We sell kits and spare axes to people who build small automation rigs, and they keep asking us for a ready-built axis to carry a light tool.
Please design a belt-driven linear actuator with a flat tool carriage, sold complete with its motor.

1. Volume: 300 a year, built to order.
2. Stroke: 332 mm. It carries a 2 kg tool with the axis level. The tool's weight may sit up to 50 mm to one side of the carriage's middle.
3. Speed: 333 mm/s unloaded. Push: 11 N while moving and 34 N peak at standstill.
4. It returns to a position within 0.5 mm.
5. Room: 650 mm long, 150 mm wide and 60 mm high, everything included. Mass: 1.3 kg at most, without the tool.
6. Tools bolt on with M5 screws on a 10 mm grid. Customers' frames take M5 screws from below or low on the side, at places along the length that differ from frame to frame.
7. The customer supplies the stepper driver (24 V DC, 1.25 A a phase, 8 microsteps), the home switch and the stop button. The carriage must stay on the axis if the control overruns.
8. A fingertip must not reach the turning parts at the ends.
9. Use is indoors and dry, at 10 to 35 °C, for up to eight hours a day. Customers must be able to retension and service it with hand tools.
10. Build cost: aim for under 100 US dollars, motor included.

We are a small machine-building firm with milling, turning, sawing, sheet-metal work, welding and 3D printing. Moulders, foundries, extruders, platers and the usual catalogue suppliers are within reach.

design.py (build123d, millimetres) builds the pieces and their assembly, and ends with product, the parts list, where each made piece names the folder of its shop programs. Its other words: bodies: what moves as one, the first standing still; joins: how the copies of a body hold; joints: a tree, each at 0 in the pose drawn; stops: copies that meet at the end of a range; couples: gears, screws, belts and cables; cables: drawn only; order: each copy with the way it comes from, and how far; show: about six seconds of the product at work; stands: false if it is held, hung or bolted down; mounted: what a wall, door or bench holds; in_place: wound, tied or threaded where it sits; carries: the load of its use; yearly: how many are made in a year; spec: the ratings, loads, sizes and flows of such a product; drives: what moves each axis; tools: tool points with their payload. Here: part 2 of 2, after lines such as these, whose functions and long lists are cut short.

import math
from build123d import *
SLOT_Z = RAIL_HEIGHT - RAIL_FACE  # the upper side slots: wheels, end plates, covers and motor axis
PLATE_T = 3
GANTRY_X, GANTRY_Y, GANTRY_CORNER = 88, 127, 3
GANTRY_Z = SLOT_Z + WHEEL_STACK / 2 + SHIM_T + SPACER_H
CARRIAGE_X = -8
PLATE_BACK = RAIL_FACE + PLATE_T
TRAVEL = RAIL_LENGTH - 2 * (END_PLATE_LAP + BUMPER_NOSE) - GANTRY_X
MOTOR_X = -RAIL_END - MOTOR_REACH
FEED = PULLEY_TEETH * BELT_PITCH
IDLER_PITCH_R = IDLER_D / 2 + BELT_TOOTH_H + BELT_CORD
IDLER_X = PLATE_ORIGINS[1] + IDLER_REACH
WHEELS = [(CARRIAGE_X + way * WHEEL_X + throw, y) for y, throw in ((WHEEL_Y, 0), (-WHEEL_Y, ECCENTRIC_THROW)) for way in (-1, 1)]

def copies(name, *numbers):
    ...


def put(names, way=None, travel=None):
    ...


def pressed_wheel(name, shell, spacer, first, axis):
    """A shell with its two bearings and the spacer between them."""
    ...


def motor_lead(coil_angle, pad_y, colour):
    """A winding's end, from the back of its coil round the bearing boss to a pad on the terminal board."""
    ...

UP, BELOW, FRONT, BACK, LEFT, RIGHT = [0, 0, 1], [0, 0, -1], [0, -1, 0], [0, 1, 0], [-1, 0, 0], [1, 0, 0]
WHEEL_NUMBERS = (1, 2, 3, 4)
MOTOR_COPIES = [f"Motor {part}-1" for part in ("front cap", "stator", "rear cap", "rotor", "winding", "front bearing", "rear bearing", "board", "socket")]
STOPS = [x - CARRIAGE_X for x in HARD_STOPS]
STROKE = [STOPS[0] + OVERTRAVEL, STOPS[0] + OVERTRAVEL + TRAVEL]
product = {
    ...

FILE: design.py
    # Two settings are clamped at assembly and stand fixed here: the eccentrics, which move the near wheels 0.7 either way,
    # and the idler plate, which slides along the slot to tension the belt
    "joints": [
        {"name": "carriage", "type": "slide", "on": "frame", "moves": "carriage", "at": [CARRIAGE_X, 0, SLOT_Z], "axis": RIGHT, "range": STROKE},
        {"name": "motor", "type": "hinge", "on": "frame", "moves": "rotor", "at": [MOTOR_X, PLATE_BACK, SLOT_Z], "axis": BACK},
        {"name": "idler", "type": "hinge", "on": "frame", "moves": "idler", "at": [IDLER_X, 0, SLOT_Z], "axis": BACK},
        *[{"name": f"wheel {n}", "type": "hinge", "on": "carriage", "moves": f"wheel {n}", "at": [x, y, SLOT_Z], "axis": UP}
          for n, (x, y) in zip(WHEEL_NUMBERS, WHEELS)],
    ],
    # The stroke ends short of both stops, wherever the idler plate is set
    "stops": [{"joint": "carriage", "at": at, "between": ["Gantry plate-1", bumper]} for at, bumper in zip(STOPS, copies("Bumper", 1, 2))],
    "couples": [
        # The pulley hauls one end of the open belt directly, and the other round the idler; both turn with the carriage, on their pitch radii
        {"follows": "motor", "drive": "carriage", "ratio": 360 / FEED, "between": ["Drive pulley-1", "Belt end-1"], "belt": "Belt-1"},
        {"follows": "idler", "drive": "carriage", "ratio": round(math.degrees(1 / IDLER_PITCH_R), 2), "between": ["Idler shell-1", "Belt end-2"], "belt": "Belt-1"},
        # The wheels only roll on the rail and carry no drive; the eccentrics take up their play
        *[{"follows": f"wheel {n}", "drive": "carriage", "between": [f"Wheel tyre-{n}", "Rail-1"], "friction": True} for n in WHEEL_NUMBERS],
    ],
    "drives": [{"joint": "carriage", "by": ["Motor stator-1", "Motor rotor-1"], "rated": 11, "peak": 34, "speed": 333, "brake": False}],
    "tools": [{"on": "Gantry plate-1", "at": [CARRIAGE_X, 0, GANTRY_Z + PLATE_T], "payload_kg": 2}],
    "carries": [{"on": ["Gantry plate-1"], "newtons": 20}],
    # Supply: 24 V DC, 2 A, into the user's step-and-direction driver, set to 1.25 A a phase; the user's stop button cuts that supply.
    # Motor: the driver's lead plugs into the keyed socket (JST PH, 2 A a pin). Phase A, black and green, and phase B, red and blue,
    # run from the terminal board to the windings. There is no brake, encoder, sensor or fan.
    "cables": [motor_lead(0, 1, "black"), motor_lead(-90, -2, "green"), motor_lead(45, 4, "red"), motor_lead(-45, -5, "blue")],
    # The user bolts the rail to a frame by its free slots
    "stands": False,
    "mounted": ["Rail-1"],
    "order": [
        *[pressed_wheel(f"wheel {n}", f"Wheel tyre-{n}", f"Shim-{n}", 2 * n - 1, UP) for n in WHEEL_NUMBERS],
        pressed_wheel("idler", "Idler shell-1", "Idler spacer-1", 9, FRONT),
        {"group": "carriage", "steps": [
            put(["Gantry plate-1"]),
            put([*copies("Plain spacer", 1, 2), *copies("Eccentric spacer", 1, 2)], BELOW, 10),
            put(copies("Axle bolt", *WHEEL_NUMBERS), UP, 35),
            put(copies("Shim", 5, 6, 7, 8), BELOW, 25),
            *[put([f"@wheel {n}"], BELOW, 25) for n in WHEEL_NUMBERS],
            put(copies("Lock nut", *WHEEL_NUMBERS), BELOW, 12)]},
        {"group": "drive end", "steps": [
            put(MOTOR_COPIES),
            put(["Motor plate-1"], FRONT, 30),
            put(["Bumper-1"], RIGHT, 20),
            put(["Motor screw-5"], BACK, 10),
            put(copies("Motor screw", 1, 2, 3, 4), FRONT, 10),
            put(["Drive pulley-1"], FRONT, 20),  # pushed home against the gauge, which is drawn out once both set screws are tight
            put(["Set screw-1"], RIGHT, 12),
            put(["Set screw-2"], UP, 12)]},
        {"group": "idler end", "steps": [
            put(["Idler plate-1"]),
            put(["Bumper-2"], LEFT, 20),
            put(["Motor screw-6"], BACK, 10),
            put(["Idler standoff-1"], FRONT, 10),
            put(["@idler"], FRONT, 10),
            put(["Axle bolt-5"], FRONT, 35),
            put(["Shim-9"], BACK, 12),
            put(["Lock nut-5"], BACK, 12)]},
        put(["Rail-1"]),
        put(["@carriage"], RIGHT, 320),  # it rolls on with the eccentrics open, which are set afterwards
        put(copies("Tee nut", 2, 5), LEFT, 40),
        put(["Tee nut-1"], LEFT, 20),
        put(copies("Tee nut", 4, 6), RIGHT, 40),
        put(["Tee nut-3"], RIGHT, 20),
        put(["@drive end"], BACK, 30),
        put(copies("Plate screw", 1, 2), BACK, 12),
        put(["@idler end"], BACK, 30),
        put(["Plate screw-3"], BACK, 12),  # finger-tight, so that the idler plate can slide
        {"put": ["Belt-1"], "in_place": "threaded"},
        {"put": copies("Belt end", 1, 2), "in_place": "threaded"},
        {"put": copies("Cable tie", 1, 2, 3, 4), "in_place": "tied"},
        # Tensioning: a spring balance on the idler's bolt pulls the plate outward with 24 N while both its screws are tightened.
        # With the carriage at the motor's end, the long upper run then sounds at 42 Hz when plucked.
        put(["Plate screw-4"], BACK, 12),
        put(["Drive cover-1", "Idler cover-1"], FRONT, 30),
        put(copies("Cover washer", 1, 2), FRONT, 12),
        put(copies("Cover screw", 1, 2), FRONT, 12),
    ],
    "show": [
        {"move": {"carriage": STROKE[1]}, "seconds": 1.2},
        {"move": {"carriage": STROKE[0]}, "seconds": 2},
        {"move": {"carriage": -60}, "seconds": 0.8},
        {"move": {"carriage": 60}, "seconds": 1},
        {"move": {"carriage": 0}, "seconds": 0.8},
    ],
    "spec": {"size": [595, GANTRY_Y, 52.5], "grams": 1100, "volts": 24, "mates": [["Motor plate-1", "NEMA 17"]],
             "work": [{"drive": "carriage", "by": "motor", "out": "carriage", "travel": TRAVEL, "newtons": 11, "rated": 34}]},
}
